We need a planar near-field scanner for antenna labs. It carries a microwave probe over a flat vertical field in front of a fixed antenna while an analyser logs amplitude and phase. The field is 7 m wide and 2 m high, and its lower edge may be at most 0.6 m off the floor. The probe must also move at least 450 mm toward the antenna, and roll for the second polarisation, 90° in under 3 s. Sweep speed is 250 mm/s both ways, reached in half a second. Probes weigh up to 10 kg, balanced to 15 mm about the roll axis. They mount on a 50 mm spigot with four M6 on an 80 mm circle. The first probe covers 8.2 to 12.4 GHz with a VSWR below 2.

The chamber gives 9 m length, 2.3 m depth and 3.1 m height for everything, moving parts included. Nothing longer than 4.5 m gets round the corridor, and the floor allows 600 kg. It's dry and indoors, IP20, on 230 V. The motion controller, safety relay and analyser go in a separate cabinet, so you end at one connector panel. After survey the probe should stay within 0.5 mm of a flat plane, with roll good to 0.2°. Big metal faces behind the probe need absorber at least 250 mm deep. The probe must not drop when power fails, and I want a stop button on the machine at hand height.

We'll build about six a year, to order. Aim for a works cost of 45,000 euros, with no money for tooling. We have an ordinary special-machine shop with mills, lathes, saws, welding and printers, plus suppliers for castings, mouldings, extrusions, sheet work, gears, foam, forgings and coatings.

The designer's answer:

**A 7 m plane that comes round a corner in pieces**

Two layouts can cover the field: a horizontal girder lifted at both ends, or a tower that travels on a floor bed. The girder would span about 7.6 m. Nothing over 4.5 m gets round the corridor, so it would need a joint near mid-span, where it bends most, and it has two lifts to synchronise. The tower wins. It puts the long guide on the floor, where I can support it as often as I like.

For the bed I compare a welded, machined steel frame with aluminium profile. The steel frame has to be split for the corridor anyway, and then needs a large mill. Profile is sawn and bolted, needs no tooling and keeps the mass down, so cost and the 600 kg limit decide for it. Two lines of 50 × 100 mm 6063 profile stand on edge, 570 mm apart. Each line is three lengths of 2,620 mm, 7,860 mm in all. The rails come in two lengths of 3,900 mm, so their joint falls in the middle of a beam and not over a splice.

The travelling mass is about 290 kg, an estimate. With the arm out, the front block nearest to it carries about 1.2 kN. The profile has I ≈ 1.9 × 10⁶ mm⁴. With sleepers every 360 mm the beam sinks 1,200 × 360³ / (48 × 70,000 × 1.9 × 10⁶) = 0.009 mm. At the top of the field that grows by about 2,345/570, to 0.04 mm. Sleepers every 720 mm would give eight times as much, about 0.3 mm, which is more than half the flatness budget. The sleepers bend too, but nearly alike along the bed, so the survey takes most of that out. I keep to 360 mm, which takes 23 sleepers on 46 levelling feet. Twelve feet are anchored to the floor, so that a push on the tower doesn't shift the surveyed bed.

The tower is four posts of the same profile with seven levels of rungs, 600 × 650 mm in plan, topping out at 2,770 mm. The rungs are held by screws hidden in the posts' grooves, on steel joint plates. Each foot stands on four shim packs, so the tower can be plumbed after the bed is level.

**Moving it along and up**

For the 7 m axis a ball screw fails on whirling. With a 36 mm core and 7.5 m between supports its critical speed is about 80 rpm, and 250 mm/s on a 20 mm lead needs 750 rpm. A module 2 rack and a 20-tooth pinion have no such limit, and the rack comes in four short lengths. A 400 W servo with a 20:1 gearbox gives 1.27 × 20 × 0.87 / 0.020 = 1,105 N. Accelerating 290 kg at 3 m/s² takes 870 N and the motor's rotor a sixth more, 145 N, plus friction and chain drag. At 250 mm/s the motor turns at 2,390 rpm. The peak is limited to 1,400 N, so the pinion loads the output by 1,400/cos 20° = 1,490 N, against 3,200 N allowed.

The vertical axis takes the same gearbox and pinion, and the same size of motor with a brake, so few bought parts differ. Carriage, arm and payload weigh about 520 N. A counterweight would relieve the motor, but adds moving mass and another guide. The motor needs only 520 × 0.020 / (20 × 0.87) = 0.6 N m to hold the load. A spring-applied 2 N m brake holds 2 × 20 / 0.020 = 2,000 N. I leave the counterweight out.

The carriage runs on four size 20 blocks, 550 mm apart across and 300 mm in height. With 10 kg at the probe's mouth, 1.56 m from the rack's pitch line, the moment is 153 N m, or 510 N sideways on each pair of blocks. The weight of arm and carriage somewhat more than doubles that, which is still little for this size. The plates that carry blocks are 6061, milled on both faces, with dowels for the master rail. Most other brackets and covers are laser-cut sheet, bent where needed. At six machines a year neither needs a die.

**A long arm and a slim head**

The arm must reach past the absorber and still retract. Fully out, the probe's mouth is 1,102 mm ahead of the front guide block, and the blocks are 300 mm apart. Under 98 N, with the head taken as stiff as the profile, it sinks by 98 × 1,102² × (1,102 + 300) / (3 × 70,000 × 1.9 × 10⁶) = 0.42 mm. A 50 × 50 mm profile, with I ≈ 0.26 × 10⁶ mm⁴, would sink about 3 mm. So the arm is 50 × 100 mm, on edge. A 16 × 5 ball screw and a stepper drive it with 2π × 0.55 / 0.005 × 0.87 = 600 N, far more than the friction of a level slide. It needs no brake.

For the roll, the rotary joint takes the axis, so the motor has to stand beside it. Next to the spindle it would sit some 0.4 m further out, and crowd the neck. I put it under the arm and reach the head by an 8 mm shaft in a tube. A 30:1 gearbox and a 24:72 spur pair give 0.09 × 90 × 0.75 = 6 N m, rated at 5. A 10 kg probe that is 15 mm off balance needs 1.5 N m.

The gearbox's 5 arcmin of play becomes 0.03° at the probe. The spur pair would add its own, so the wheel is split and sprung. Two springs of about 43 N on a 27.5 mm radius give 2.4 N m, more than the imbalance, so the teeth stay closed. The shaft is the soft part: 409 mm of 8 mm steel twists enough to turn the probe 0.09° for each newton metre.

The spindle runs in a crossed roller bearing. With 10 kg at the mouth, 264 mm ahead, its equivalent load is 98 + 2 × 25,900/41.5 = 1,350 N, against 8,350 N static.

In the probe a brass ridge leads the coaxial pin's field into the waveguide. Two guide pins take the probe's weight before the blind-mate plug engages.

**Absorber, leads and the order of building**

Five foam tiles with pyramids, 300 mm deep together, cover the tower's face. Six columns of 100 mm would leave 50 of its 650 mm bare, so each tile has a seventh of half the width. Six lengths of foam, as deep as the tiles, cover the bed's front. Two patches ride with the carriage. The upper one is 50 mm wide, as 100 mm would sweep into the tiles' last column. The lower one is a single row high, as a second would stop 5 mm above the bed and rub on its foam. A 342 mm collar sits behind the probe's mouth. The foam of tiles, lengths and patches is sawn, which needs no mould; the collar's is bought. The stepper drive's hood is printed in PA12, again without a mould.

Three energy chains follow the three slides. The long one has a free span of up to 3,560 mm, so I choose links that carry 4 m. Three of the seven leads in the tower's chain plug into a coupler block, so they can be changed without opening the long chain. The measuring lead runs through all three chains in one length. No two sockets on the connector panel take the same plug.

The bed is assembled, levelled and anchored first. Then come rails and racks, the lower carriage, the tower on its shims, the vertical carriage, and the arm, which is built on a bench. Absorber goes on after the survey; to set the bed's front feet again, its foam is unscrewed. For service the long axis's drive slides off its rack and lifts through a window in the carriage plate, once the shelf above it is out. The vertical drive comes off with the carriage let down on its buffer.

**Against the brief**

- Field 7 × 2 m: met, 7,030 × 2,035 mm between limits. Lower edge: met, 475 mm.
- Stroke to the antenna: met, 510 mm.
- Speed and acceleration: met by calculation, over the whole field. At 0.5 m/s² the ramp would take 63 mm, and only 15 to 18 mm of travel lie outside the field at each end, so its outer 45 to 48 mm would be swept below full speed. I set the controller to 3 m/s². That ramp needs 250² / (2 × 3,000) = 10 mm, so it ends short of the limit switches, and takes 290 × 3 = 870 N; the tower's swing has to be tested. The vertical axis needs 520 + 53 × 3 + 145 = 824 N plus friction, of its 1,105 N. A 90° roll takes 2 s at 45°/s, plus starting and stopping.
- Payload 10 kg: met by calculation at full reach.
- Room: met, 8.2 × 2.04 × 2.79 m. The bed is only 7.9 m long, but at one end of the travel the vertical motor and its lead stand past it.
- Longest piece: met, 3,900 mm for the rails; the scale tape and the long chain are longer, but come rolled up. Mass: not shown yet. The estimate is 540 kg; leads and a 10 kg probe use up part of the remaining 60 kg, so they have to be added to the sum, and the scanner has to be weighed.
- Mains, IP20, connector panel and stop button (1.3 m high): met.
- Flatness 0.5 mm: to be tested. The beams' tops stay as extruded, so it rests on the survey and on the bolted joints. The splices lie 230 mm past a sleeper. A beam's end left to itself would sink 1,200 × 230² × (360 + 230) / (3 × 70,000 × 1.9 × 10⁶) = 0.09 mm there, or 0.39 mm at the top of the field. What the splice plates share must be worked out first; if it's too little, each joint needs a sleeper beside it.
- Roll 0.2°: 0.03° of play and 0.13° of twist make 0.16° at the allowed imbalance. Gearbox and coupling add some twist of their own; to be tested. If they take more than the 0.04° left, the shaft must be thicker.
- VSWR below 2: not shown. The launcher is estimated at 1.5, and at worst that multiplies with the VSWR of the waveguide's open mouth, which may then be 2 / 1.5 = 1.33. A plain open end usually has more, so the ridge must be matched to it, and the whole probe tested.
- Absorber: partly missed. It covers the tower's 650 mm, and the bed's front but for the lowest 12 mm, where the feet's studs stand. The lower carriage's front edge, between bed and tiles, has none yet and needs a strip of its own. The arm stays bare, and the collar is 125 mm deep. Question to the buyer: may the arm stay bare, as foam would block its stroke, and the collar thin, as a deeper one needs a longer probe?
- Power failure: met by calculation, the brake holds nearly four times the load. It is the only one, so the controller tests it at every start.
- Probe mount: partly missed. Each probe flange needs two more holes for the guide pins, and the blind-mate jack, so one made to the brief doesn't seat. Removable studs in two of the M6 threads must replace the pins, with shanks that nearly fill the 6.6 mm screw holes: plain M6 would let the probe drop 0.3 mm, and the jack floats only 0.25 mm. Their fit has to be worked out. The jack stays, as the signal leaves through the spindle; whether all probes can carry one is for the buyer to say. The screw holes then let a probe sit 0.4° askew, so its roll must be surveyed after each change.
- Cost: not costed. Sawn profile, the shared servo drive, sheet parts and the absence of tooling serve it, but prices and shop hours still have to be summed against the 45,000 euros.

There are two more weak spots, and I accept only the first. The lower guide blocks' screws lie under the tower's feet, so changing a block means lifting the tower. The tower is also unguarded, and with the chamber's door switch alone, someone shut inside could be crushed. So a lock for the door comes with the scanner, with a key for each person: whoever enters takes one along, and no scan starts until all are back. From inside it opens without a key.

**Nobody shut in with a moving tower**

The model that follows still has the fixed guide pins; the studs must be worked out and drawn before release. The door's lock isn't in the model yet either, and holds up the scanner's release: no scan runs until it is fitted and tested.

design.py (build123d, millimetres) builds the pieces and their assembly, and ends with product, the parts list, where each made piece names the folder of its shop programs. Its other words: bodies: what moves as one, the first standing still; joins: how the copies of a body hold; joints: a tree, each at 0 in the pose drawn; stops: copies that meet at the end of a range; couples: gears, screws, belts and cables; cables: drawn only; order: each copy with the way it comes from, and how far; show: about six seconds of the product at work; stands: false if it is held, hung or bolted down; mounted: what a wall, door or bench holds; yearly: how many are made in a year; spec: the ratings, loads, sizes and flows of such a product; drives: what moves each axis; tools: tool points with their payload; unit: two parts of one bought reducer or screw; tolerances: datums, sizes and fits that matter, by piece. Part 1 of 5:

FILE: design.py
"""Planar near-field antenna scanner with a field of 7 x 2 m.

The bed lies along y and the probe looks along -x. The scanner's axes are X (tower along the bed),
Y (carriage up the tower), Z (arm toward the antenna) and P (roll of the probe).
"""

import math
from collections import defaultdict
from functools import cache
from typing import NamedTuple

from build123d import *


UP, DOWN, RIGHT, LEFT, FAR, NEAR = (0, 0, 1), (0, 0, -1), (1, 0, 0), (-1, 0, 0), (0, 1, 0), (0, -1, 0)
RISING, HANGING = (Align.CENTER, Align.CENTER, Align.MIN), (Align.CENTER, Align.CENTER, Align.MAX)
SIDES = (-1, 1)

# ---------------------------------------------------------------- screws and holes

THREAD_PITCH = {2.5: 0.45, 3: 0.5, 4: 0.7, 5: 0.8, 6: 1, 8: 1.25, 10: 1.5, 12: 1.75, 16: 1.5, 20: 1.5, 25: 1.5}
CLEARANCE = {2.5: 2.9, 3: 3.4, 4: 4.5, 5: 5.5, 6: 6.6, 8: 9, 10: 11}
COUNTERBORE = {2.5: 5, 3: 6, 4: 8, 5: 10, 6: 11, 8: 15}
CAP_HEAD = {2.5: (4.5, 2), 3: (5.5, 2.5), 4: (7, 3), 5: (8.5, 4), 6: (10, 5), 8: (13, 6), 10: (16, 8)}  # ISO 4762: head, key
BUTTON_HEAD = {3: (5.7, 2), 4: (7.6, 2.5), 5: (9.5, 3), 6: (10.5, 4), 8: (14, 5)}  # ISO 7380: head, key
SUNK_HEAD = 2.24  # ISO 10642: head over thread
LEAD_IN = 0.5
FIT = 0.02  # interference of a press fit, and play of a sliding one
DRILL_POINT = 0.3  # height of a drill's point over its diameter


class Holes(NamedTuple):
    """A row of like holes. kind: clear (counterbored by sink), sunk, tapped, reamed, seat (bored) or plain."""
    kind: str
    d: float
    spots: list
    depth: float
    way: tuple = DOWN
    sink: float = 0
    blind: bool = False
    fine: float = 0

    @property
    def pitch(self):
        return self.fine or THREAD_PITCH[self.d]

    @property
    def drill(self):
        if self.kind == "tapped":
            return round(self.d - self.pitch + 0.01, 1)
        return CLEARANCE[self.d] if self.kind in ("clear", "sunk") else self.d

    @property
    def drilled(self):
        """How deep the drill's full diameter goes."""
        return self.depth + self.blind * {"tapped": 3 * THREAD_PITCH.get(self.d, 0), "reamed": 1}.get(self.kind, 0)


def on(z, points):
    return [(x, y, z) for x, y in points]


def corners(across, along, centres=((0, 0),)):
    return [(x + i * across / 2, y + j * along / 2) for x, y in centres for i in SIDES for j in SIDES]


def circle_of(d, count, start=0, centre=(0, 0)):
    turns = [math.radians(start + 360 * k / count) for k in range(count)]
    return [(centre[0] + d / 2 * math.cos(t), centre[1] + d / 2 * math.sin(t)) for t in turns]


def spaced(pitch, count, middle=0):
    return [middle + pitch * (k - (count - 1) / 2) for k in range(count)]


# ---------------------------------------------------------------- aluminium profile 50 x 100 and 50 x 50, groove 8, which comes anodised

GRID = 50
PROFILE_W = 2 * GRID
PROFILE_R = 3
CORE_BORE = 6.8  # core size of M8
CORES = (-GRID / 2, GRID / 2)
GROOVE, LIP, GROOVE_DEPTH = 8, 4.5, 16
CHAMBER_W, CHAMBER_DEPTH = 27, 9
PROFILE_WALL = 2.5
END_THREAD = 24
NUT_L, NUT_W, NUT_T, NUT_RIB = 22, 13.5, 6.4, 1.2  # slot nut for groove 8
NUT_LEAF_W, NUT_LEAF_T = 6, 0.4  # its spring stands on the groove's floor and keeps it where it is put
BRACKET_L, BRACKET_W, BRACKET_T, BRACKET_RIB = 47, 40, 8, 4  # cast corner bracket for groove 8
BRACKET_FOOT = Holes("clear", 8, [(GRID / 2, 0, BRACKET_T)], BRACKET_T)
BRACKET_WALL = Holes("clear", 8, [(BRACKET_T, 0, GRID / 2)], BRACKET_T, LEFT)
BAR_W, BAR_T = 16, 6  # tapped bar under a rail


class Guide(NamedTuple):
    """Profile rail and block to ISO 12090-1."""
    size: int
    width: float
    height: float
    waist: float
    screw: int
    hole: float
    head: float
    sink: float
    top: float
    gap: float
    block_w: float
    block_l: float
    steel_l: float
    along: float
    across: float
    deep: float


GUIDE_X = Guide(25, 23, 22, 16.6, 6, 7, 11, 9, 40, 5.5, 48, 84, 58, 35, 35, 8)
GUIDE_Y = Guide(20, 20, 17.5, 14.6, 5, 6, 9.5, 8.5, 30, 4.6, 44, 77.5, 50.5, 36, 32, 6)
GUIDE_Z = Guide(15, 15, 15, 11, 4, 4.5, 7.5, 5.3, 28, 4.3, 34, 61.4, 39.4, 26, 26, 5)
RAIL_PITCH = 60
X_RAIL_L, Y_RAIL_L, Z_RAIL_L = 3900, 2520, 900
X_BAR_L, Y_BAR_L, Z_BAR_L = 780, 1260, 900
BAR_GAP = 2


def rail_holes(guide, length):
    spots = [(x, 0, guide.height) for x in spaced(RAIL_PITCH, length // RAIL_PITCH)]
    return Holes("clear", guide.screw, spots, guide.height, sink=guide.sink)


def bar_holes(guide, length):
    return Holes("tapped", guide.screw, [(x, 0, 0) for x in spaced(RAIL_PITCH, length // RAIL_PITCH)], BAR_T)


# ---------------------------------------------------------------- units that several axes share

MODULE, PINION_TEETH, BACKLASH = 2, 20, 0.1
PINION_R = MODULE * PINION_TEETH / 2
TOOTH_PITCH = math.pi * MODULE
RACK_SIDE, RACK_HOLE_UP, RACK_SINK = 24, 10, 6
RACK_LINE = RACK_SIDE - MODULE - RACK_HOLE_UP  # pitch line over the screws
# A size 60 planetary gearbox for rack drives: square flange, and taper roller bearings in a long pilot
GEARBOX_D, GEARBOX_L, GEARBOX_SIDE, GEARBOX_FLANGE, GEARBOX_PILOT, GEARBOX_NOSE, GEARBOX_CIRCLE = 60, 67, 62, 10, 50, 19, 70
GEARBOX_THREADS = Holes("tapped", 5, on(0, circle_of(GEARBOX_CIRCLE, 4, 45)), GEARBOX_FLANGE)
OUTPUT_D, OUTPUT_JOURNAL, OUTPUT_COLLAR, OUTPUT_L = 16, 25, 20, 48
PARALLEL_KEY_B, PARALLEL_KEY_H, PARALLEL_KEY_L, PARALLEL_KEY_CHAMFER = 5, 5, 20, 0.3  # DIN 6885 on a 16 shaft
KEY_MIDDLE, KEYWAY_FROM, KEYWAY_TO = (OUTPUT_COLLAR + OUTPUT_L) / 2, 5, 10.3
PINION_HUB_D, PINION_HUB_L, PINION_W = 30, 12, 22
PINION_L = PINION_HUB_L + PINION_W
PINION_RECESS_D, PINION_BORE_L = 22, OUTPUT_L - OUTPUT_COLLAR + 0.5
WASHER_D, WASHER_T = 18, 1.6  # ISO 7093 M6
WASHER_SCREW = Holes("clear", 6, [(0, 0, WASHER_T)], WASHER_T)
ADAPTER_L, ENCODER_L = 25, 22
X_MOTOR_L, Y_MOTOR_L = 110, 145
SERVO_PLUG_OUT = 44  # axis of the motor's plug from the motor's axis
DRIVE_PLATE_T = 15


def gearbox_holes(thickness):
    """The gearbox sits on z = 0 and is screwed on from the pinion's side, on the bench."""
    return [Holes("seat", GEARBOX_PILOT, on(0, [(0, 0)]), thickness, UP),
            Holes("clear", 5, on(thickness, circle_of(GEARBOX_CIRCLE, 4, 45)), thickness, sink=thickness - 6.5)]


class Coupling(NamedTuple):
    """A bellows coupling: size, depth and diameters of its bores, and the screw across the slit of each hub."""
    d: float
    length: float
    grip: float
    bores: tuple
    screw: float
    off: float
    seat: float
    screw_l: float

    @property
    def clamps(self):
        return self.seat + 1, self.length - self.seat - 1

    def holes(self, hubs=(0, 1)):
        return Holes("clear", self.screw, [(self.off, self.d / 2, self.clamps[k]) for k in hubs], self.d / 2, NEAR, self.d / 2 - self.seat)

    @property
    def threads(self):
        return Holes("tapped", self.screw, [(self.off, 0, z) for z in self.clamps], self.d / 2, NEAR)


BUFFER_D, BUFFER_L, BUFFER_STUD = 30, 30, 10
SENSOR_L, SENSOR_W, SENSOR_HOLES = 36, 18, 20  # senses over its top, between the screws
FLAG_W, FLAG_H, FLAG_T, FLAG_EDGE = 60, 60, 10, 15  # a flag passes 2 from its sensors, the frame 12 or more
FLAG_HOLES = Holes("sunk", 6, on(FLAG_T, [(x, 0) for x in spaced(36, 2)]), FLAG_T)
TAPE_W, TAPE_T, TAPE_OFF = 10, 1.5, 18  # magnetic scale beside a rail
READER_L, READER_W, READER_H, READER_HOLES = 40, 10, 28, 24
CLIP_BORES, CLIP_WALL, CLIP_W, CLIP_TAB = {"Cable clip": 10, "Lead clip": 7}, 1.5, 12, 5  # a clip's screw is its bore and tab from the cable
CLIP_SCREW = Holes("clear", 5, on(2 * CLIP_WALL, [(0, 0)]), 2 * CLIP_WALL)
LUG_EYE, LUG_T, LUG_L, LUG_BARREL, LUG_UP = 11, 1.2, 22, 6, 3.2  # DIN 46234 for M6 and 6 sq mm
LUG_SCREW = Holes("clear", 6, on(LUG_T, [(0, 0)]), LUG_T)
CONTACT_D, CONTACT_T = 18, 1.4  # toothed washer under a lug: it bridges the groove and bites through the anodising
DATUM_D, DATUM_IN = 6, 10  # dowels that the blocks of a master rail are pushed against
BUSH_WALL, BUSH_SQUEEZE = 2, 0.3  # rubber bush in a cable hole
SHIM_W, SHIM_T = 14, GUIDE_X.top - GUIDE_Y.top
SHIM_HOLES = Holes("clear", 4, on(SHIM_T, [(x, 0) for x in spaced(READER_HOLES, 2)]), SHIM_T)

# ---------------------------------------------------------------- bed

BEAM_L, BEAM_COUNT = 2620, 3
BED_L = BEAM_L * BEAM_COUNT
BED_MID = 920  # the tower's near face stands at y = 0
BED_NEAR, BED_FAR = BED_MID - BED_L / 2, BED_MID + BED_L / 2
GAUGE = 570
SLEEPER_Z = 15
BEAM_Z = SLEEPER_Z + GRID
BED_TOP = BEAM_Z + PROFILE_W
SLEEPER_L, LONG_SLEEPER_L, SLEEPER_PITCH, SLEEPER_COUNT = 780, 1040, 360, 21
SLEEPER_OUT = 60  # the lug that a sleeper makes in front of the bed; the brackets stand on the beams' wall side
STATIONS = spaced(SLEEPER_PITCH, SLEEPER_COUNT, BED_MID)
FOOT_IN, FOOT_D, FOOT_RIM, FOOT_H, FOOT_STUD, FOOT_NUT_T = 25, 40, 4, 6, 66, 6  # set from above by a key, 3 down and 23 up, and locked under the sleeper
# Once the bed is levelled, it is bolted down by the site's M10 floor anchors, through the lugs of every fourth pair of feet
ANCHOR_EVERY, FOOT_LUG_W, FOOT_LUG_OUT = 4, 26, 45
SLEEPER_FEET = Holes("tapped", 12, [(0, GRID / 2, z) for z in (FOOT_IN, SLEEPER_L - FOOT_IN)], GRID, NEAR)
BEAM_END = Holes("tapped", 8, on(0, [(x, 0) for x in CORES]), END_THREAD, UP)
SPLICE_L, SPLICE_W, SPLICE_T = 150, 40, 10  # on the beams' sides, so that their tops can be set flush at a joint
SPLICE_HOLES = Holes("clear", 8, on(SPLICE_T, [(x, 0) for x in spaced(40, 4)]), SPLICE_T)
X_RACK_TEETH, X_RACK_COUNT = 300, 4
X_RACK_L = X_RACK_TEETH * TOOTH_PITCH
X_RACK_HOLES = Holes("clear", 6, on(RACK_SIDE, [(x, 0) for x in spaced(40 * TOOTH_PITCH, 8, X_RACK_L / 2)]), RACK_SIDE, sink=RACK_SINK)
X_FLAG_SPAN = 7440  # 7030 between the X limits, each 20 before its buffer
END_STOP_T, END_STOP_H = 20, 170
X_PLATE_Z, X_PLATE_T = BED_TOP + GUIDE_X.top, 20
END_STOP_SCREWS = Holes("clear", 8, on(END_STOP_T, [(0, GRID + y) for y in CORES]), END_STOP_T)
END_STOP_BUFFER = Holes("tapped", 8, on(0, [(0, X_PLATE_Z + X_PLATE_T / 2 - BEAM_Z)]), END_STOP_T, UP)


class Fold(NamedTuple):
    """A bent sheet: the middle line of its section, its thickness and its length."""
    path: list
    t: float
    length: float

    @property
    def radius(self):
        return self.t if self.t < 3 else 1.25 * self.t


class Chain(NamedTuple):
    """An energy chain: outer sizes, bend radius, side band, the two screws of an end link, and the links in a bend."""
    width: float
    height: float
    radius: float
    band: float
    base: float
    screw: int
    screws_apart: float
    links: int


# The X chain's upper run spans 3560 at the far end, and links of this height carry 4000 with their cables.
CHAIN_X, CHAIN_Y, CHAIN_Z = Chain(130, 78, 150, 12, 6, 6, 70, 5), Chain(76, 30, 115, 5, 4, 5, 36, 9), Chain(44, 26, 63, 4, 3, 4, 22, 6)
CHAIN_END_L = 50
TROUGH_X, TROUGH_COUNT, TROUGH_BAYS = 560, 3, 4
TROUGH_WALL, TROUGH_H = CHAIN_X.width / 2 + 5, 65
TROUGH = Fold([(-TROUGH_WALL, TROUGH_H), (-TROUGH_WALL, 1), (TROUGH_WALL, 1), (TROUGH_WALL, TROUGH_H)], 2, TROUGH_BAYS * SLEEPER_PITCH)
TROUGH_HOLES = Holes("clear", 6, [(x, TROUGH.t, z) for z in spaced(SLEEPER_PITCH, TROUGH_BAYS, TROUGH.length / 2)
                                  for x in spaced(CHAIN_X.screws_apart, 2)], TROUGH.t, NEAR)
TROUGH_FLOOR = BEAM_Z + TROUGH.t
X_CHAIN_STRAIGHT = 3780
PANEL = Fold([(-20, 1.5), (45, 1.5), (45, 110)], 3, 124)
PANEL_FACE = PANEL.path[1][0] + PANEL.t / 2
PANEL_SCREWS = Holes("clear", 6, [(0, PANEL.t, z) for z in spaced(CHAIN_X.screws_apart, 2, PANEL.length / 2)], PANEL.t, NEAR)
PANEL_ROWS, SOCKET_PITCH = (45, 85), 42
PANEL_EARTH = Holes("clear", 6, [(PANEL_FACE - PANEL.t, PANEL_ROWS[1], z) for z in spaced(100, 2, PANEL.length / 2)], PANEL.t, RIGHT)
SOCKET_TAIL, SOCKET_THREAD, SOCKET_NOSE, EARTH_NUT_T = 52, 10, 26, 5.2


class Socket(NamedTuple):
    """A panel socket: its thread in the panel, its nose, the angle of its key, and its row and place in the row."""
    thread: int
    nose: float
    key: float
    row: int
    column: float

    @property
    def hole(self):
        return Holes("plain", self.thread + 0.5, [(PANEL_FACE, PANEL_ROWS[self.row], PANEL.length / 2 + self.column * SOCKET_PITCH)], PANEL.t, LEFT)


# No plug fits another's socket
SOCKETS = {"X servo socket": Socket(25, 23, 90, 0, -1), "Signal socket": Socket(25, 23, 330, 0, 0), "Y servo socket": Socket(25, 23, 210, 0, 1),
           "Coax socket": Socket(20, 16, None, 1, -0.5), "Supply socket": Socket(20, 17, 90, 1, 0.5)}


def chain_end_holes(chain):
    return Holes("clear", chain.screw, on(chain.base, [(x, 0) for x in spaced(chain.screws_apart, 2)]), chain.base)


# ---------------------------------------------------------------- X carriage and tower

TOWER_W, TOWER_D, TOWER_TOP = 600, 650, 2770
TOWER_MID = TOWER_D / 2
# The tower is plumbed with a pack of slotted shims at each bolt of its pads; a jack screw lifts the pad only while they are changed
PAD_T, PAD_SHIM_T, PAD_SHIM_W, PAD_SHIM_SLOT = 19, 1, 50, 13
TOWER_Z = X_PLATE_Z + X_PLATE_T + PAD_SHIM_T + PAD_T
POST_L = TOWER_TOP - TOWER_Z
POST_X, POST_Y = (TOWER_W - GRID) / 2, (TOWER_D - PROFILE_W) / 2  # from the tower's middle
RUNG_L, SIDE_RUNG_L, RUNG_PITCH = TOWER_W - 2 * GRID, TOWER_D - 2 * PROFILE_W, 475
RUNG_Z = [TOWER_Z + GRID, TOWER_Z + GRID + PROFILE_W, *(TOWER_TOP - GRID - RUNG_PITCH * k for k in range(4, -1, -1))]
KEY_HOLE = 7.5  # lets the key reach a rung screw, whose head lies in the post's groove
POST_ACCESS = [Holes("plain", KEY_HOLE, [(CORES[0], GRID / 2, z + k - TOWER_Z) for z in RUNG_Z for k in CORES], GRID, NEAR),
               Holes("plain", KEY_HOLE, [(-GRID, 0, z + k - TOWER_Z) for z in RUNG_Z for k in CORES], PROFILE_W, RIGHT)]
POST_END = BEAM_END._replace(depth=21)
JOINT_PLATE_L, JOINT_PLATE_W, JOINT_PLATE_T = 76, 24, 3  # steel, in the post's groove under the heads of a rung's screws
JOINT_PLATE_HOLES = Holes("clear", 8, on(JOINT_PLATE_T, [(x, 0) for x in CORES]), JOINT_PLATE_T)


def rung_ends(length):
    return [BEAM_END, Holes("tapped", 8, on(length, [(x, 0) for x in CORES]), END_THREAD)]


PAD_L, PAD_W, PAD_OUT = 205, 170, 80  # PAD_OUT: from the post's middle to the pad's outer edge
PAD_BOLT_SPOTS = corners(160, 130, [(-25, 0)])
PAD_BOLTS = Holes("clear", 10, on(PAD_T, PAD_BOLT_SPOTS), PAD_T)
PAD_JACK = Holes("tapped", 10, on(PAD_T, [(55, 0)]), PAD_T)
PAD_POST = Holes("clear", 8, on(0, [(0, y) for y in CORES]), PAD_T, UP, sink=8)

X_PLATE_W, X_PLATE_L, X_WINDOW = 720, 730, (300, 380, 30)
HANGER_FACE = -204  # x of the X gearbox's face
HANGER_L, HANGER_BELOW = 150, 42
X_PINION_Z = BED_TOP - GRID / 2 + RACK_LINE + PINION_R
HANGER_ABOVE = X_PLATE_Z - X_PINION_Z
# With these two screws and two pull dowels out, the X drive slides off the rack and lifts through the plate's window
HANGER_SCREWS, HANGER_PINS, HANGER_SLIDE = spaced(126, 2), spaced(90, 2), 115
HANGER_HOLES = [*gearbox_holes(DRIVE_PLATE_T),
                Holes("tapped", 8, [(x, -HANGER_ABOVE, DRIVE_PLATE_T / 2) for x in HANGER_SCREWS], 18, FAR, blind=True),
                Holes("reamed", 6 - FIT, [(x, -HANGER_ABOVE, DRIVE_PLATE_T / 2) for x in HANGER_PINS], 10, FAR, blind=True)]
X_SENSORS = [(GAUGE / 2 - 32, y) for y in (-215, -175, 175)]  # home and both limits
X_READER = (TAPE_OFF - GAUGE / 2, -150)
X_BLOCKS = corners(GAUGE, 2 * POST_Y)
X_PLATE_HOLES = {
    "blocks": Holes("clear", 6, on(X_PLATE_T, corners(GUIDE_X.across, GUIDE_X.along, X_BLOCKS)), X_PLATE_T, sink=7),
    "pads": Holes("tapped", 10, on(X_PLATE_T, [(i * (POST_X + x), j * POST_Y + y) for i in SIDES for j in SIDES for x, y in PAD_BOLT_SPOTS]), X_PLATE_T),
    "hanger": Holes("clear", 8, on(X_PLATE_T, [(HANGER_FACE - DRIVE_PLATE_T / 2, y) for y in HANGER_SCREWS]), X_PLATE_T),
    "pins": Holes("reamed", 6 - FIT, on(X_PLATE_T, [(HANGER_FACE - DRIVE_PLATE_T / 2, y) for y in HANGER_PINS]), X_PLATE_T),
    "datum": Holes("reamed", DATUM_D - FIT, on(0, [(x + (GUIDE_X.block_w + DATUM_D) / 2, y) for x, y in X_BLOCKS if x < 0]), DATUM_IN, UP, blind=True),
    "reader": Holes("clear", 4, on(X_PLATE_T, [(X_READER[0], y) for y in spaced(READER_HOLES, 2, X_READER[1])]), X_PLATE_T, sink=5),
    "clip": Holes("tapped", 5, on(0, [(X_READER[0] + 25, X_READER[1] + 35)]), 11, UP, blind=True),
    "sensors": Holes("tapped", 3, on(0, [(k, y) for x, y in X_SENSORS for k in spaced(SENSOR_HOLES, 2, x)]), 9, UP, blind=True),
}

# Absorber of carbon-loaded, fire-retardant polyurethane foam: the pyramids are sawn from wedge strip, painted and glued on their base
PYRAMID_PITCH, PYRAMID_H, PYRAMID_TIP, PYRAMID_GAP = 100, 250, 4, 1
TILE_COLUMNS, TILE_ROWS, TILE_COUNT, TILE_T = 6.5, 5, 5, 50  # half a column is one of slim pyramids
TILE_W, TILE_H = TILE_COLUMNS * PYRAMID_PITCH, TILE_ROWS * PYRAMID_PITCH
ABSORBER_Z, BACKING_T = 265, 2
BACKING_HOLES = Holes("clear", 5, on(BACKING_T, corners(TILE_W - GRID, TILE_H - 2 * PYRAMID_PITCH)), BACKING_T)
# The heads of a backing panel's screws lie in these holes, under a valley, where a key reaches them between the soft pyramids
TILE_HOLES = Holes("plain", 12, [(x, y, TILE_T) for x, y, _ in BACKING_HOLES.spots], TILE_T)
PATCHES = {"Low patch": (2, 1), "High patch": (0.5, 1)}  # columns and rows on the Y carriage
# The bed's front has its foam in lengths, whose bases end above the studs of the levelling feet
BED_FOAM_COUNT, BED_FOAM_COLUMNS, BED_FOAM_H = 6, 13, 88
BED_FOAM_L = BED_L / BED_FOAM_COUNT
BED_FOAM_PITCH = BED_FOAM_L / BED_FOAM_COLUMNS
BED_PANEL_HOLES = Holes("clear", 5, on(BACKING_T, [(x, (BED_FOAM_H - GRID) / 2) for x in spaced(3 * BED_FOAM_PITCH, 4)]), BACKING_T)
BED_FOAM_HOLES = Holes("plain", 12, [(x, y, TILE_T) for x, y, _ in BED_PANEL_HOLES.spots], TILE_T)

FOOT_TOP = RUNG_Z[1] + GRID
CHAIN_ARM_L, CHAIN_ARM_Y = 390, 150
SHELF_T, SHELF_W, SHELF_D, SHELF_Y, APRON_W, APRON_D = 4, 590, 290, 355, 496, 155
SHELF_SLIDE = 47  # back from its place, until the apron passes between the front posts
SHELF_HATCH = 40, 160, 12  # over the screws and dowels of the drive hanger
SHELF_BOX, BOX_SIZE, BOX_LUGS = (60, -65), (180, 100, 80), 200
BOX_GLANDS, GLAND_L = [(x, side) for side, count in ((-1, 6), (1, 3)) for x in spaced(28, count)], 20
# An upright stands on the shelf under the next side rung; a plate from it to the post carries the coupler block
UPRIGHT_Y, UPRIGHT_Z, UPRIGHT_TOP = 295, FOOT_TOP + SHELF_T, RUNG_Z[2] - GRID
UPRIGHT_L = UPRIGHT_TOP - UPRIGHT_Z - 1
POST_GROOVES = [GRID + y for y in CORES]  # in the wide faces of the near posts
COUPLER_Y, COUPLER_Z, COUPLER_BASE, COUPLER_BODY, COUPLER_L, COUPLER_H = 142, 615, (96, 72), (60, 72), 110, 44
COUPLER_WAYS = {(-17, 32): 15, (-17, 14): 15, (17, 22): 22}  # each way's place and plug diameter
COUPLER_SCREWS = Holes("clear", 5, on(4, [(x, 0) for x in spaced(80, 2)]), 4)
BRIDGE_Y, BRIDGE_SPAN, BRIDGE_EDGE, BRIDGE_H, BRIDGE_T = (POST_GROOVES[1] + UPRIGHT_Y) / 2, UPRIGHT_Y - POST_GROOVES[1], 12, 100, 6
BRIDGE_FRAME = Holes("clear", 5, on(BRIDGE_T, corners(BRIDGE_SPAN, 70)), BRIDGE_T)
BRIDGE_COUPLER = Holes("tapped", 5, on(BRIDGE_T, [(BRIDGE_Y - COUPLER_Y, x) for x, _, _ in COUPLER_SCREWS.spots]), BRIDGE_T)
DUCT_W, DUCT_H, DUCT_L, DUCT_WALL, DUCT_MOUTH, DUCT_Z = 50, 25, 500, 2, 14, 1150  # behind the rear near post
DUCT_SCREWS = Holes("clear", 5, on(DUCT_WALL, [(x, 0) for x in spaced(220, 3)]), DUCT_WALL)
LEAD_HOLE = 16  # takes a grommet for one lead
SHELF_HOLES = {
    "rungs": Holes("clear", 5, on(SHELF_T, corners(2 * POST_X, 260)), SHELF_T),
    "box": Holes("tapped", 4, on(SHELF_T, [(x, SHELF_BOX[1]) for x in spaced(BOX_LUGS, 2, SHELF_BOX[0])]), SHELF_T),
    "cables": Holes("plain", 70, on(SHELF_T, [(60, 90)]), SHELF_T),
    "reader": Holes("plain", LEAD_HOLE, on(SHELF_T, [(-225, -255)]), SHELF_T),
    "upright": Holes("clear", 8, on(SHELF_T, [(POST_X, UPRIGHT_Y + GRID - SHELF_Y)]), SHELF_T),
    "pads": Holes("plain", 20, on(SHELF_T, [(side * (POST_X + PAD_BOLT_SPOTS[1][0]), GRID + PAD_BOLT_SPOTS[1][1] - SHELF_Y) for side in SIDES]), SHELF_T),  # for a key
}

MOUNT_T = 4
STOP_BOX_X, STOP_BOX_SIDE, STOP_BOX_H = -186, 80, 55
STOP_MOUNT_W, STOP_MOUNT_H, STOP_MOUNT_X = 110, 96, -11
STOP_MOUNT_RUNG = Holes("clear", 5, on(MOUNT_T, [(-52, y) for y in CORES]), MOUNT_T)
STOP_MOUNT_BOX = Holes("sunk", 4, on(0, [(-25, -30), (25, 30)]), MOUNT_T, UP)

JUNCTION_X, JUNCTION_Z = 10, RUNG_Z[3] - 38
JUNCTION_W, JUNCTION_L, JUNCTION_H, JUNCTION_WALL, JUNCTION_FLOOR, JUNCTION_R, LID_T = 64, 150, 33, 4, 3, 5, 3  # a stock die-cast box 150 x 64 x 36
GLAND_UP = 19
LID_SPOTS, LID_BOSS = corners(JUNCTION_W - 11, JUNCTION_L - 11), 10
BOARD_W, BOARD_L, BOARD_T, BOARD_Y, BOARD_LIFT, BOARD_BOSS = 50, 80, 1.6, 10, 8, 6
BOARD_SPOTS = corners(BOARD_W - 9, BOARD_L - 9)
TERMINAL_PITCH, TERMINAL_ROW, LAMP_SPOT = 3.5, 34, (14.5, 25)
TRUNK_PINS, STOP_PINS, HUB_PINS = (spaced(TERMINAL_PITCH, count, middle) for count, middle in ((7, 0), (4, -8), (3, 9)))
JUNCTION_HOLES = {
    "rung": Holes("clear", 5, on(JUNCTION_FLOOR, [(0, RUNG_Z[3] + y - JUNCTION_Z) for y in CORES]), JUNCTION_FLOOR),
    "lid": Holes("tapped", 3, on(JUNCTION_H, LID_SPOTS), 8, blind=True),
    "board": Holes("tapped", 3, on(JUNCTION_FLOOR + BOARD_LIFT, [(x, y + BOARD_Y) for x, y in BOARD_SPOTS]), 6, blind=True),
    "glands": Holes("tapped", 16, [(x, -JUNCTION_L / 2, GLAND_UP) for x in spaced(24, 2)], JUNCTION_WALL, FAR),
    "stop": Holes("tapped", 16, [(-JUNCTION_W / 2, -48, GLAND_UP)], JUNCTION_WALL, RIGHT),
}
LID_HOLES = Holes("clear", 3, on(LID_T, LID_SPOTS), LID_T)
LID_WINDOW = Holes("plain", 4, on(LID_T, [(LAMP_SPOT[0], LAMP_SPOT[1] + BOARD_Y)]), LID_T)  # over the 24 V lamp

CHAIN_Y_X, CHAIN_Y_FIXED, CHAIN_Y_END, CHAIN_Y_BEND = 376, 240, 1450, 850  # the loop hangs behind the tower
CHAIN_Y_MOVING = CHAIN_Y_FIXED + 2 * CHAIN_Y.radius
# The drive of both steppers stands under a rounded hood, on a plate whose neck is screwed to the side rung; sizes run from the hood's middle
HOOD_W, HOOD_H, HOOD_D, HOOD_WALL, HOOD_CROWN_R, HOOD_FOOT_R, HOOD_EDGE_R = 220, 170, 50, 3, 70, 45, 25
VENT_L, VENT_W, VENT_PITCH, VENT_COUNT = 110, 4, 16, 6
HOOD_BOSS_D, HOOD_BOSS_L, INSERT_D, INSERT_L = 12, 20, 5, 6
HOOD_INSERTS = Holes("plain", INSERT_D, on(0, [(x, -28) for x in spaced(204, 2)]), INSERT_L + 3, UP)
DRIVE_MOUNT_T, DRIVE_MOUNT_NECK, DRIVE_MOUNT_Y, DRIVE_MOUNT_Z = 6, 110, 280, 1440
STEP_DRIVE, STEP_DRIVE_LUGS, STEP_DRIVE_AT, STEP_DRIVE_PLUG = (130, 90, 34), 146, -23, (24, 12, 14)
STEP_DRIVE_PLUGS, STEP_DRIVE_LEADS = spaced(40, 3), 63  # supply and bus, Z motor, P motor; the height at which their leads pass the plate
ANCHOR = Fold([(3, -48), (3, -3), (108, -3)], 6, 50)
ANCHOR_Y, ANCHOR_Z = CHAIN_Y_FIXED - CHAIN_Y.height / 2, CHAIN_Y_END - 20
ANCHOR_SCREWS = Holes("clear", 5, [(ANCHOR.t, -32, z) for z in spaced(26, 2, ANCHOR.length / 2)], ANCHOR.t, LEFT)
ANCHOR_CHAIN = Holes("tapped", 5, [(x - TOWER_W / 2 - DRIVE_MOUNT_T, 0, CHAIN_Y_END - ANCHOR_Z) for x in spaced(CHAIN_Y.screws_apart, 2, CHAIN_Y_X)], ANCHOR.t, NEAR)
DRIVE_MOUNT_HOLES = {
    "rung": Holes("clear", 5, on(DRIVE_MOUNT_T, corners(80, GRID, [(0, RUNG_Z[3] - DRIVE_MOUNT_Z)])), DRIVE_MOUNT_T),
    "drive": Holes("tapped", 4, on(0, [(x, STEP_DRIVE_AT) for x in spaced(STEP_DRIVE_LUGS, 2)]), DRIVE_MOUNT_T, UP),
    "hood": Holes("clear", 4, [(x, y, DRIVE_MOUNT_T) for x, y, _ in HOOD_INSERTS.spots], DRIVE_MOUNT_T),
    "leads": Holes("plain", LEAD_HOLE, on(DRIVE_MOUNT_T, [(x, STEP_DRIVE_LEADS) for x in STEP_DRIVE_PLUGS]), DRIVE_MOUNT_T),
    "anchor": Holes("tapped", 5, on(0, [(ANCHOR_Y + y - DRIVE_MOUNT_Y, ANCHOR_Z + z - DRIVE_MOUNT_Z) for _, y, z in ANCHOR_SCREWS.spots]), DRIVE_MOUNT_T, UP),
}
GUARD, GUARD_Y, GUARD_Z = Fold([(34, 1), (1, 1), (1, 60)], 2, 1100), 490, 400
GUARD_HOLES = Holes("clear", 5, [(GUARD.t, 35, z - GUARD_Z) for z in (level + CORES[1] for level in RUNG_Z[1:4])], GUARD.t, LEFT)

# ---------------------------------------------------------------- Y carriage, all behind the absorber

PROBE_Z = 1405
ARM_Z = PROBE_Z + GRID / 2
Y_PLATE_Z, Y_PLATE_H, Y_PLATE_FRONT, Y_PLATE_REAR = 1420, 380, -310, 380
Y_PLATE_BACK = TOWER_D + GUIDE_Y.top
Y_PLATE_FACE = Y_PLATE_BACK + DRIVE_PLATE_T
ARM_Y = Y_PLATE_FACE + GUIDE_Z.top + GRID / 2
Y_BLOCKS = corners(2 * POST_X, 300)
Z_BLOCKS = corners(300, GRID, [(-120, ARM_Z - Y_PLATE_Z)])
Y_PINION = (170, 125)
# The Y gear motor sits on a plate whose wide holes let the mesh be set. It comes off from the arm's side, with the carriage let down on its buffer.
MOTOR_PLATE_W, MOTOR_PLATE_L, MOTOR_PLATE_T, MOTOR_PLATE_SCREWS = 76, 110, 12, (48, 88)
MOTOR_PLATE_HOLES = [*gearbox_holes(MOTOR_PLATE_T), Holes("plain", 8, on(0, corners(*MOTOR_PLATE_SCREWS)), MOTOR_PLATE_T, UP)]
Y_RACK_TEETH, Y_RACK_TOP = 380, TOWER_TOP - 3
Y_RACK_X = Y_PINION[0] + PINION_R + RACK_LINE
Y_RACK_HOLES = Holes("clear", 6, on(RACK_SIDE, [(Y_RACK_TOP - z - k, 0) for z in RUNG_Z for k in CORES if z + k >= FOOT_TOP + CORES[0]]), RACK_SIDE, sink=RACK_SINK)
Y_FLAG_X = -100
Y_SENSORS = [(Y_FLAG_X, z) for z in (-155, -125, 175)]  # home, and both limits 25 before their buffers
Y_READER = (TAPE_OFF - POST_X, 80)
Y_STOP_W, Y_STOP_L, Y_STOP_T = 160, 110, 12
Y_STOP_SCREWS = Holes("clear", 8, on(Y_STOP_T, [(x, 0) for x in spaced(40, 4)]), Y_STOP_T)
Y_STOP_BUFFER = Holes("tapped", 8, on(0, [(0, GRID / 2 + GUIDE_Y.top + DRIVE_PLATE_T / 2)]), Y_STOP_T, UP)

# Ball screw 16 x 5 in BK12 and BF12 supports
SCREW_Z, SCREW_OFF, SCREW_D, SCREW_LEAD, SCREW_L, SCREW_SHOULDER = 1295, 25, 16, 5, 600, 312
SCREW_Y = Y_PLATE_FACE + SCREW_OFF
SUPPORT_W, SUPPORT_H, SUPPORT_LUG, SUPPORT_HOLES = 60, 43, 32.5, 46
FIXED_L, FIXED_ROWS, FLOATING_L = 25, (6, 19), 20
JOURNAL_D, JOURNAL_L, TAIL_D, DRIVE_END_L, TIP_L = 12, 36, 10, 15, 11
BALL_NUT_D, BALL_NUT_L, BALL_FLANGE_D, BALL_FLANGE_T, BALL_FLAT, BALL_CIRCLE = 28, 40, 48, 10, 40, 38
BALL_NUT_SPOTS = [p for k, p in enumerate(circle_of(BALL_CIRCLE, 8)) if k % 4 != 2]
RING_D, RING_L, Z_SPARE = 27, 15, 10  # Z_SPARE: stroke left toward the antenna
BALL_NUT_X = SCREW_SHOULDER - SCREW_L + RING_L + Z_SPARE + BALL_NUT_L  # seat of the nut's flange
NUT_SHIM_T = 2  # ground to the gap that is measured with the nut at either support, so that the arm's profile forces no offset on it
NUT_BLOCK_W, NUT_BLOCK_NEAR, NUT_BLOCK_FAR = 60, 22, ARM_Y + GRID / 2 - SCREW_Y - NUT_SHIM_T
VANE_H, VANE_NEAR = 58, 5.5  # the nut block's vane passes 1.5 in front of the Z sensors, the arm 10
NUT_BLOCK_SPOTS = corners(20, 40)
NUT_BLOCK_HOLES = [Holes("seat", BALL_NUT_D, on(BALL_NUT_L, [(0, 0)]), BALL_NUT_L),
                   Holes("tapped", 5, on(BALL_NUT_L, BALL_NUT_SPOTS), 12, blind=True),
                   Holes("tapped", 6, [(k, -NUT_BLOCK_FAR, BALL_NUT_L / 2 + j) for j, k in NUT_BLOCK_SPOTS], 15, FAR, blind=True)]
NUT_SHIM_HOLES = Holes("clear", 6, on(NUT_SHIM_T, NUT_BLOCK_SPOTS), NUT_SHIM_T)
CARRIER_W, CARRIER_H, CARRIER_T = 60, 205, 10
CARRIER_BLOCK = Holes("clear", 6, on(CARRIER_T, NUT_BLOCK_SPOTS), CARRIER_T)
CARRIER_BEAM = Holes("clear", 6, on(CARRIER_T, corners(30, GRID, [(0, ARM_Z - SCREW_Z)])), CARRIER_T)
NEMA23, NEMA23_HOLES, NEMA23_PILOT, NEMA23_SHAFT, NEMA23_FLANGE, Z_MOTOR_L = 56.4, 47.14, 38.1, (8, 21), 5, 78
Z_MOUNT_W, Z_MOUNT_T, Z_MOUNT_FAR, Z_MOUNT_SCREWS, Z_MOUNT_PINS = 96, 12, 32, spaced(76, 2), spaced(26, 2)
Z_MOUNT_NEAR = SCREW_OFF + DRIVE_PLATE_T
Z_MOUNT_HOLES = [Holes("seat", NEMA23_PILOT, on(Z_MOUNT_T, [(0, 0)]), Z_MOUNT_T),
                 Holes("tapped", 5, on(Z_MOUNT_T, corners(NEMA23_HOLES, NEMA23_HOLES)), Z_MOUNT_T),
                 Holes("clear", 6, on(Z_MOUNT_T, [(x, SCREW_OFF + DRIVE_PLATE_T / 2) for x in Z_MOUNT_SCREWS]), Z_MOUNT_T),
                 Holes("reamed", 5, on(0, [(x, SCREW_OFF + DRIVE_PLATE_T / 2) for x in Z_MOUNT_PINS]), Z_MOUNT_T, UP)]
Z_COUPLING = Coupling(25, 30, 12, (TAIL_D, NEMA23_SHAFT[0]), 3, 8.5, 3.5, 10)
Z_SENSORS = [(x, SCREW_Z + 47 - Y_PLATE_Z) for x in (-268, 282)]  # both limits, 5 before their buffers
COVER, COVER_X, COVER_Z = Fold([(1, 0), (1, 26), (101, 26), (101, 100)], 2, 680), -305, 1231
COVER_HOLES = Holes("clear", 4, [(COVER.t, 9, z) for z in spaced(210, 3, COVER.length / 2 - 35)], COVER.t, LEFT)
HUB, HUB_SIZE, HUB_SCREWS, HUB_PORTS = (-120, 140), (170, 50, 22), 156, corners(96, 26) + corners(32, 26)
OUTRIGGER_Y, OUTRIGGER_X = CHAIN_Y_MOVING + CHAIN_Y.height / 2, CHAIN_Y_X - CHAIN_Y.width / 2
OUTRIGGER_REACH = Y_PLATE_BACK - OUTRIGGER_Y
OUTRIGGER = Fold([(3, 0), (3, 64), (OUTRIGGER_REACH - 3, 64), (OUTRIGGER_REACH - 3, 10)], 6, CHAIN_Y.width)
OUTRIGGER_CHAIN = Holes("tapped", 5, [(0, CHAIN_Y_END - ANCHOR_Z, z) for z in spaced(CHAIN_Y.screws_apart, 2, OUTRIGGER.length / 2)], OUTRIGGER.t, RIGHT)
OUTRIGGER_PLATE = Holes("tapped", 5, [(OUTRIGGER_REACH, 28, z) for z in (10, 32)], OUTRIGGER.t, LEFT)
SHIELD_T, SHIELD_NECK, SHIELD_FOOT = 5, 25, -180  # its edge stays 120 over the bed at the foot of the travel; only foam reaches lower
SHIELD_Y = Y_PLATE_BACK + DRIVE_PLATE_T / 2
SHIELD_LOW, SHIELD_HIGH = (112.5, -145), (-2.5, 115)  # middles of the two absorber patches on it
SHIELD_HOLES = Holes("clear", 5, on(SHIELD_T, [(0, y) for y in (-116, -20, 50)]), SHIELD_T)
Y_CABLE_HOLE = (345, 108)

# The Z chain lies beside the arm: its upper run hangs on a bracket from the Y plate, and the nut carrier tows its lower run
CHAIN_Z_Y, CHAIN_Z_LOW, CHAIN_Z_FIXED, CHAIN_Z_BEND = 824, 1366, 15, 57
CHAIN_Z_HIGH, CHAIN_Z_MOVING = CHAIN_Z_LOW + 2 * CHAIN_Z.radius, BALL_NUT_X - BALL_NUT_L / 2
Z_ANGLE_T, Z_ANGLE_H = 4, 42
Z_ANCHOR_AT = Vector(CHAIN_Z_FIXED - CHAIN_END_L / 2, Y_PLATE_FACE, CHAIN_Z_HIGH + CHAIN_Z.height / 2)
Z_TOW_AT = Vector(CHAIN_Z_MOVING - CHAIN_END_L / 2, ARM_Y + GRID / 2 + CARRIER_T, CHAIN_Z_LOW - CHAIN_Z.height / 2 - Z_ANGLE_T)
Z_ANGLE_SCREWS = Holes("clear", 5, [(Z_ANGLE_T, 28, z) for z in spaced(26, 2, CHAIN_END_L / 2)], Z_ANGLE_T, LEFT)
CARRIER_TOW = Holes("tapped", 5, on(CARRIER_T, [(z - CHAIN_END_L / 2, Z_TOW_AT.Z + y - SCREW_Z) for _, y, z in Z_ANGLE_SCREWS.spots]), CARRIER_T)


def z_angle(corner):
    """The sheet angle that reaches from this corner out to the Z chain, and its holes for the end link."""
    reach, half = CHAIN_Z_Y - corner.Y, Z_ANGLE_T / 2
    return (Fold([(half, Z_ANGLE_H), (half, half), (reach + CHAIN_Z.width / 2, half)], Z_ANGLE_T, CHAIN_END_L),
            Holes("tapped", CHAIN_Z.screw, [(x, 0, CHAIN_END_L / 2) for x in spaced(CHAIN_Z.screws_apart, 2, reach)], Z_ANGLE_T, FAR))


# Clips on the Y plate: the piece, its screws, and the way that the cable runs
PLATE_CLIPS = {"P motor": ("Cable clip", [(215, 180), (70, 180)], LEFT), "RF": ("Lead clip", [(240, 180), (95, 180)], RIGHT),
               "rear limit": ("Lead clip", [(100, -66)], RIGHT), "limits": ("Cable clip", [(-103, -48), (-103, 64)], UP)}
# Seen from the tower: x as in the product, y upward, z = 0 on the arm's side
Y_PLATE_HOLES = {
    "Y blocks": Holes("clear", 5, on(0, corners(GUIDE_Y.across, GUIDE_Y.along, Y_BLOCKS)), DRIVE_PLATE_T, UP, sink=8),
    "Z blocks": Holes("clear", 4, on(DRIVE_PLATE_T, corners(GUIDE_Z.along, GUIDE_Z.across, Z_BLOCKS)), DRIVE_PLATE_T, sink=7),
    "Y datum": Holes("reamed", DATUM_D, on(DRIVE_PLATE_T, [(x + (GUIDE_Y.block_w + DATUM_D) / 2, y) for x, y in Y_BLOCKS if x < 0]), DATUM_IN, blind=True),
    "Z datum": Holes("reamed", DATUM_D, on(0, [(x, y - (GUIDE_Z.block_w + DATUM_D) / 2) for x, y in Z_BLOCKS[::2]]), DATUM_IN, UP, blind=True),
    "pinion": Holes("plain", GEARBOX_PILOT + 4, on(DRIVE_PLATE_T, [Y_PINION]), DRIVE_PLATE_T),
    "motor plate": Holes("tapped", 6, on(0, corners(*MOTOR_PLATE_SCREWS[::-1], [Y_PINION])), DRIVE_PLATE_T, UP),
    "clips": Holes("tapped", 5, on(0, [spot for _, spots, _ in PLATE_CLIPS.values() for spot in spots]), DRIVE_PLATE_T, UP),
    "Z anchor": Holes("tapped", 5, on(0, [(Z_ANCHOR_AT.X + z, Z_ANCHOR_AT.Z + y - Y_PLATE_Z) for _, y, z in Z_ANGLE_SCREWS.spots]), DRIVE_PLATE_T, UP),
    "supports": Holes("tapped", 6, on(0, [(SCREW_SHOULDER + x, y) for x in (-SCREW_L - FLOATING_L / 2, *FIXED_ROWS)
                                          for y in spaced(SUPPORT_HOLES, 2, SCREW_Z - Y_PLATE_Z)]), DRIVE_PLATE_T, UP),
    "Y sensors": Holes("tapped", 3, on(DRIVE_PLATE_T, [(k, y) for x, y in Y_SENSORS for k in spaced(SENSOR_HOLES, 2, x)]), 9, blind=True),
    "Z sensors": Holes("tapped", 3, on(0, [(k, y) for x, y in Z_SENSORS for k in spaced(SENSOR_HOLES, 2, x)]), 9, UP, blind=True),
    "reader": Holes("clear", 4, on(0, [(Y_READER[0], y) for y in spaced(READER_HOLES, 2, Y_READER[1])]), DRIVE_PLATE_T, UP, sink=5),
    "small": Holes("tapped", 4, on(0, [(COVER_X + z, COVER_Z + y - Y_PLATE_Z) for _, y, z in COVER_HOLES.spots]
                                   + [(x, HUB[1]) for x in spaced(HUB_SCREWS, 2, HUB[0])]), DRIVE_PLATE_T, UP),
    "outrigger": Holes("clear", 5, on(0, [(OUTRIGGER_X + z, ANCHOR_Z + y - Y_PLATE_Z) for _, y, z in OUTRIGGER_PLATE.spots]), DRIVE_PLATE_T, UP),
    "motor mount": Holes("tapped", 6, [(Y_PLATE_REAR, SCREW_Z + y - Y_PLATE_Z, DRIVE_PLATE_T / 2) for y in Z_MOUNT_SCREWS], 15, LEFT, blind=True),
    "mount pins": Holes("reamed", 5, [(Y_PLATE_REAR, SCREW_Z + y - Y_PLATE_Z, DRIVE_PLATE_T / 2) for y in Z_MOUNT_PINS], 8, LEFT, blind=True),
    "shield": Holes("tapped", 5, [(Y_PLATE_FRONT, y, DRIVE_PLATE_T / 2) for _, y, _ in SHIELD_HOLES.spots], 10.5, RIGHT, blind=True),
    "earth": Holes("tapped", 6, on(DRIVE_PLATE_T, [(Y_CABLE_HOLE[0], 172)]), DRIVE_PLATE_T),
    "cables": Holes("plain", 44, on(DRIVE_PLATE_T, [Y_CABLE_HOLE]), DRIVE_PLATE_T),
}

# ---------------------------------------------------------------- arm and polarisation head

ARM_L, ARM_NOSE, Z_RAIL_X = 1020, -940, -375
NECK_L, CHEEK_L, CHEEK_H, CHEEK_T = 100, 190, 98, 10
HEAD_X = ARM_NOSE - NECK_L  # rear face of the gear housing; the head's sizes run forward from it
CHEEK_OFF = (GRID + CHEEK_T) / 2
CHEEK_ROWS, ROOF_ROWS, ROOF_T = (-15, 55), (15, 85), 2
CHEEK_BEAM = Holes("clear", 6, on(CHEEK_T, corners(50, GRID, [(145, GRID / 2)])), CHEEK_T)
CHEEK_EDGES = [Holes("tapped", 5, [(0, y, CHEEK_T / 2) for y in CHEEK_ROWS], 11, RIGHT, blind=True),
               Holes("tapped", 3, [(x, CHEEK_H - GRID / 2, CHEEK_T / 2) for x in ROOF_ROWS], 8, NEAR, blind=True)]
HOME_UP, HOME_L, HOME_GAP = 27.5, 40, 0.8  # the P home sensor looks at a hole in the wheel; its thread sets the gap
CHEEK_GLANDS = Holes("tapped", 16, on(0, [(70, 0), (70, HOME_UP)]), CHEEK_T, UP)  # RF feed-through and the home sensor's gland
FEED_HEX, FEED_JACK_D, FEED_JACK_L = 4, 6.35, 8  # an SMA jack at either end
ROOF_HOLES = Holes("clear", 3, on(ROOF_T, [(x, y * CHEEK_OFF) for x in ROOF_ROWS for y in SIDES]), ROOF_T)

P_MODULE, P_WHEEL_TEETH, P_PINION_TEETH, P_BACKLASH = 1, 72, 24, 0.05
P_DROP = P_MODULE * (P_WHEEL_TEETH + P_PINION_TEETH) / 2
HEAD_W, HEAD_BELOW, HEAD_ABOVE, HEAD_R = 100, 69, 73, 6
HOUSING_L, HOUSING_WALL, WHEEL_ROOM, PINION_ROOM, FRONT_T = 42, 12, 80, 32, 18
SMALL_BEARING = (8, 19, 6)  # 698, pressed into its seat
ROLLER_BORE, ROLLER_D, ROLLER_T, ROLLER_TRACK, ROLLER_INNER, ROLLER_OUTER, ROLLER_SINK = 20, 70, 12, 41.5, 28, 57, 3.3
ROLLER_SEAT = 8
ROLLER_AT = HOUSING_L + FRONT_T - ROLLER_SEAT
JOINT_D, JOINT_CIRCLE, JOINT_FLANGE, JOINT_AHEAD, JOINT_BEHIND, ROTOR_D, ROTOR_L = 22, 30, (38, 3), 24, 25, 12, 52
BMA_D, BMA_L, BMA_FLOAT = 5.3, 6, 0.25  # blind-mate plug on the rotor; the jack in the probe's launcher floats, and carries no weight
HEAD_SCREWS, HEAD_PINS = corners(82, 122, [(0, 2)]), [(-43, 32), (43, 32)]

HOUSING_HOLES = {
    "joint": Holes("seat", JOINT_D, on(0, [(0, 0)]), HOUSING_WALL, UP),
    "joint screws": Holes("tapped", 3, on(0, circle_of(JOINT_CIRCLE, 4, 45)), HOUSING_WALL, UP),
    "shaft": Holes("plain", 14, on(HOUSING_WALL, [(0, -P_DROP)]), HOUSING_WALL),
    "bearing": Holes("seat", SMALL_BEARING[1] - FIT, on(HOUSING_WALL, [(0, -P_DROP)]), SMALL_BEARING[2], blind=True),
    "home": Holes("tapped", 8, on(0, [(0, HOME_UP)]), HOUSING_WALL, UP, fine=1),
    "low cheek": Holes("clear", 5, on(HOUSING_WALL, [(x * CHEEK_OFF, CHEEK_ROWS[0]) for x in SIDES]), HOUSING_WALL),
    "high cheek": Holes("clear", 5, on(HOUSING_L, [(x * CHEEK_OFF, CHEEK_ROWS[1]) for x in SIDES]), HOUSING_L, sink=HOUSING_L - HOUSING_WALL),
    "front": Holes("tapped", 5, on(HOUSING_L, HEAD_SCREWS), 11, blind=True),
    "pins": Holes("reamed", 5, on(HOUSING_L, HEAD_PINS), 9, blind=True),
}
FRONT_HOLES = {
    "seat": Holes("seat", ROLLER_D, on(FRONT_T, [(0, 0)]), ROLLER_SEAT, blind=True),
    "hub": Holes("seat", 48, on(FRONT_T - ROLLER_SEAT, [(0, 0)]), FRONT_T - ROLLER_SEAT),
    "ring": Holes("tapped", 3, on(FRONT_T - ROLLER_SEAT, circle_of(ROLLER_OUTER, 6)), FRONT_T - ROLLER_SEAT),
    "screws": Holes("clear", 5, on(FRONT_T, HEAD_SCREWS), FRONT_T, sink=6),
    "bearing": Holes("seat", SMALL_BEARING[1] - FIT, on(0, [(0, -P_DROP)]), SMALL_BEARING[2], UP, blind=True),
    "relief": Holes("plain", 14, on(SMALL_BEARING[2], [(0, -P_DROP)]), 2, UP, blind=True),
    "pins": Holes("reamed", 5, on(0, HEAD_PINS), FRONT_T, UP),
}
# The wheel is split: two springs turn a loose half against it with 2.4 N m, so that the pinion's teeth are held on both flanks
WHEEL_W, HALF_W, WHEEL_L, HUB_D, HALF_BORE, HALF_PLAY, HALF_SEAT_L = 6.5, 5, 24, 36, 40, 0.05, 18
SPRING_R, SPRING_D, SPRING_WIRE, SPRING_COILS, SPRING_FREE, SPRING_WIND = 27.5, 5, 0.9, 7, 16.8, 2.4  # wound up by one tooth
SPRING_POCKET, SPRING_POCKET_DEPTH = (8.4, 16, 1.6), 2.6
SPRING_L = SPRING_POCKET[1] - SPRING_WIND
HALF_TURN = 2 * P_BACKLASH / (P_MODULE * P_WHEEL_TEETH / 2)  # radians
WHEEL_POCKETS = [(side * SPRING_R, 0) for side in SIDES]
HALF_POCKETS = [(side * SPRING_R, side * (SPRING_WIND + SPRING_R * HALF_TURN)) for side in SIDES]
CIRCLIP_T, CIRCLIP_B, CIRCLIP_LUG, CIRCLIP_LUG_W, CIRCLIP_HOLE, CIRCLIP_GAP, CIRCLIP_GROOVE, CIRCLIP_SLOT = 1.75, 4.4, 6, 5, 2.5, 5.6, 37.5, 1.85  # DIN 471, 40
CIRCLIP_AT = WHEEL_W + HALF_W + HALF_PLAY
WHEEL_HOLES = Holes("clear", 3, on(0, circle_of(ROLLER_INNER, 6)), WHEEL_L, UP, sink=4.5)
WHEEL_HOME = Holes("plain", 9, on(0, [(0, HOME_UP)]), WHEEL_W, UP)
# A fitter's pin in the loose half bears on the home hole's wall and holds the springs wound until the wheel is in mesh; it leaves by the home sensor's thread
SETTING_PIN = 4
HALF_SETTING = Holes("reamed", SETTING_PIN, on(0, [((WHEEL_HOME.d - SETTING_PIN) / 2, HOME_UP)]), HALF_W, UP)
P_END_PLAY = 0.2
P_PINION_L, P_PINION_W, P_PINION_HUB, P_PINION_BOSS = HOUSING_L - HOUSING_WALL - P_END_PLAY, 14, 20, (11, 1)
P_PINION_SCREW = Holes("tapped", 4, [(P_PINION_HUB / 2, 0, 7)], (P_PINION_HUB - SMALL_BEARING[0]) / 2 + 1, LEFT)
SHAFT_D, SHAFT_L, SHAFT_FLAT, SHAFT_FLAT_L = SMALL_BEARING[0] - FIT, 450, 0.5, 8
SHAFT_END = HOUSING_L + SMALL_BEARING[2]
SHAFT_FLAT_AT = SHAFT_L - SHAFT_END + HOUSING_WALL + P_PINION_SCREW.spots[0][2]
TUBE_L, TUBE_H, TUBE_WALL = 380, 40, 2
TUBE_SCREWS = Holes("clear", 5, [(TUBE_H / 2 - TUBE_WALL, 0, z) for z in (140, 320)], TUBE_WALL, RIGHT)
TUBE_ACCESS = Holes("plain", 12, [(-TUBE_H / 2, 0, z) for _, _, z in TUBE_SCREWS.spots], TUBE_WALL, RIGHT)
P_MOUNT_L, P_GEARBOX_X, P_GEARBOX_L, P_MOTOR_L, NEMA17, P_PILOT, P_CIRCLE = 44, -615, 65, 60, 42, 22, 35
P_COUPLING, P_OUTPUT_L = Coupling(19, 28, 12, (SMALL_BEARING[0], SMALL_BEARING[0]), 2.5, 6.5, 3, 8), 19
P_COUPLING_AT = P_OUTPUT_L - P_COUPLING.grip
P_MOUNT_H = 2 * (P_DROP - GRID / 2)
P_MOUNT_HOLES = [Holes("seat", P_PILOT, on(0, [(0, 0)]), P_MOUNT_L, UP),
                 Holes("clear", 4, on(P_MOUNT_L, circle_of(P_CIRCLE, 4, 45)), P_MOUNT_L, sink=5),
                 Holes("tapped", 5, [(-GRID / 2, 0, z) for z in spaced(28, 2, P_MOUNT_L / 2)], 8, RIGHT, blind=True),
                 Holes("plain", 6, [(-GRID / 2, P_COUPLING.off, P_COUPLING_AT + P_COUPLING.clamps[1])], GRID / 2, RIGHT)]  # for the coupling's screw
# A strap on the far side holds the mount, so that the gear motor comes off with two screws and the coupling's
STRAP_T, STRAP_BELOW, STRAP_ABOVE = 10, 20, P_DROP + 15
STRAP_MOUNT, STRAP_KEY = (Holes(kind, row.d, on(STRAP_T, [(z - P_MOUNT_L / 2, y) for _, y, z in row.spots]), STRAP_T)
                          for kind, row in zip(("clear", "plain"), P_MOUNT_HOLES[2:]))
STRAP_BEAM = Holes("clear", 6, on(STRAP_T, [(x, P_DROP) for x in spaced(24, 2)]), STRAP_T)

# Probe flange: bore 50 H7, four M6 on a circle of 80, two 6 mm guide pins that carry the probe before its spigot and plug engage
FLANGE_D, FLANGE_BORE, FLANGE_CIRCLE, SPINDLE_FLANGE_T, SPINDLE_SHOULDER, SPIGOT_ROOM = 100, 50, 80, 18, 3, 6
SPINDLE_SHANK = WHEEL_L + ROLLER_T
SPINDLE_FACE = SPINDLE_SHOULDER + SPINDLE_FLANGE_T
SET_SCREW_L = 6
# The rotary joint's rotor stands free in the spindle's bore, and a pin in its slot takes it along
ROTOR_ROOM, DRIVE_PIN_D, DRIVE_PIN_L, DRIVE_PIN_AT, ROTOR_SLOT_W, ROTOR_SLOT_DEPTH = 13, 3, 12, 9, 3.3, 1.8
GUIDE_PINS = circle_of(FLANGE_CIRCLE, 1, 15) + circle_of(FLANGE_CIRCLE, 1, 165)
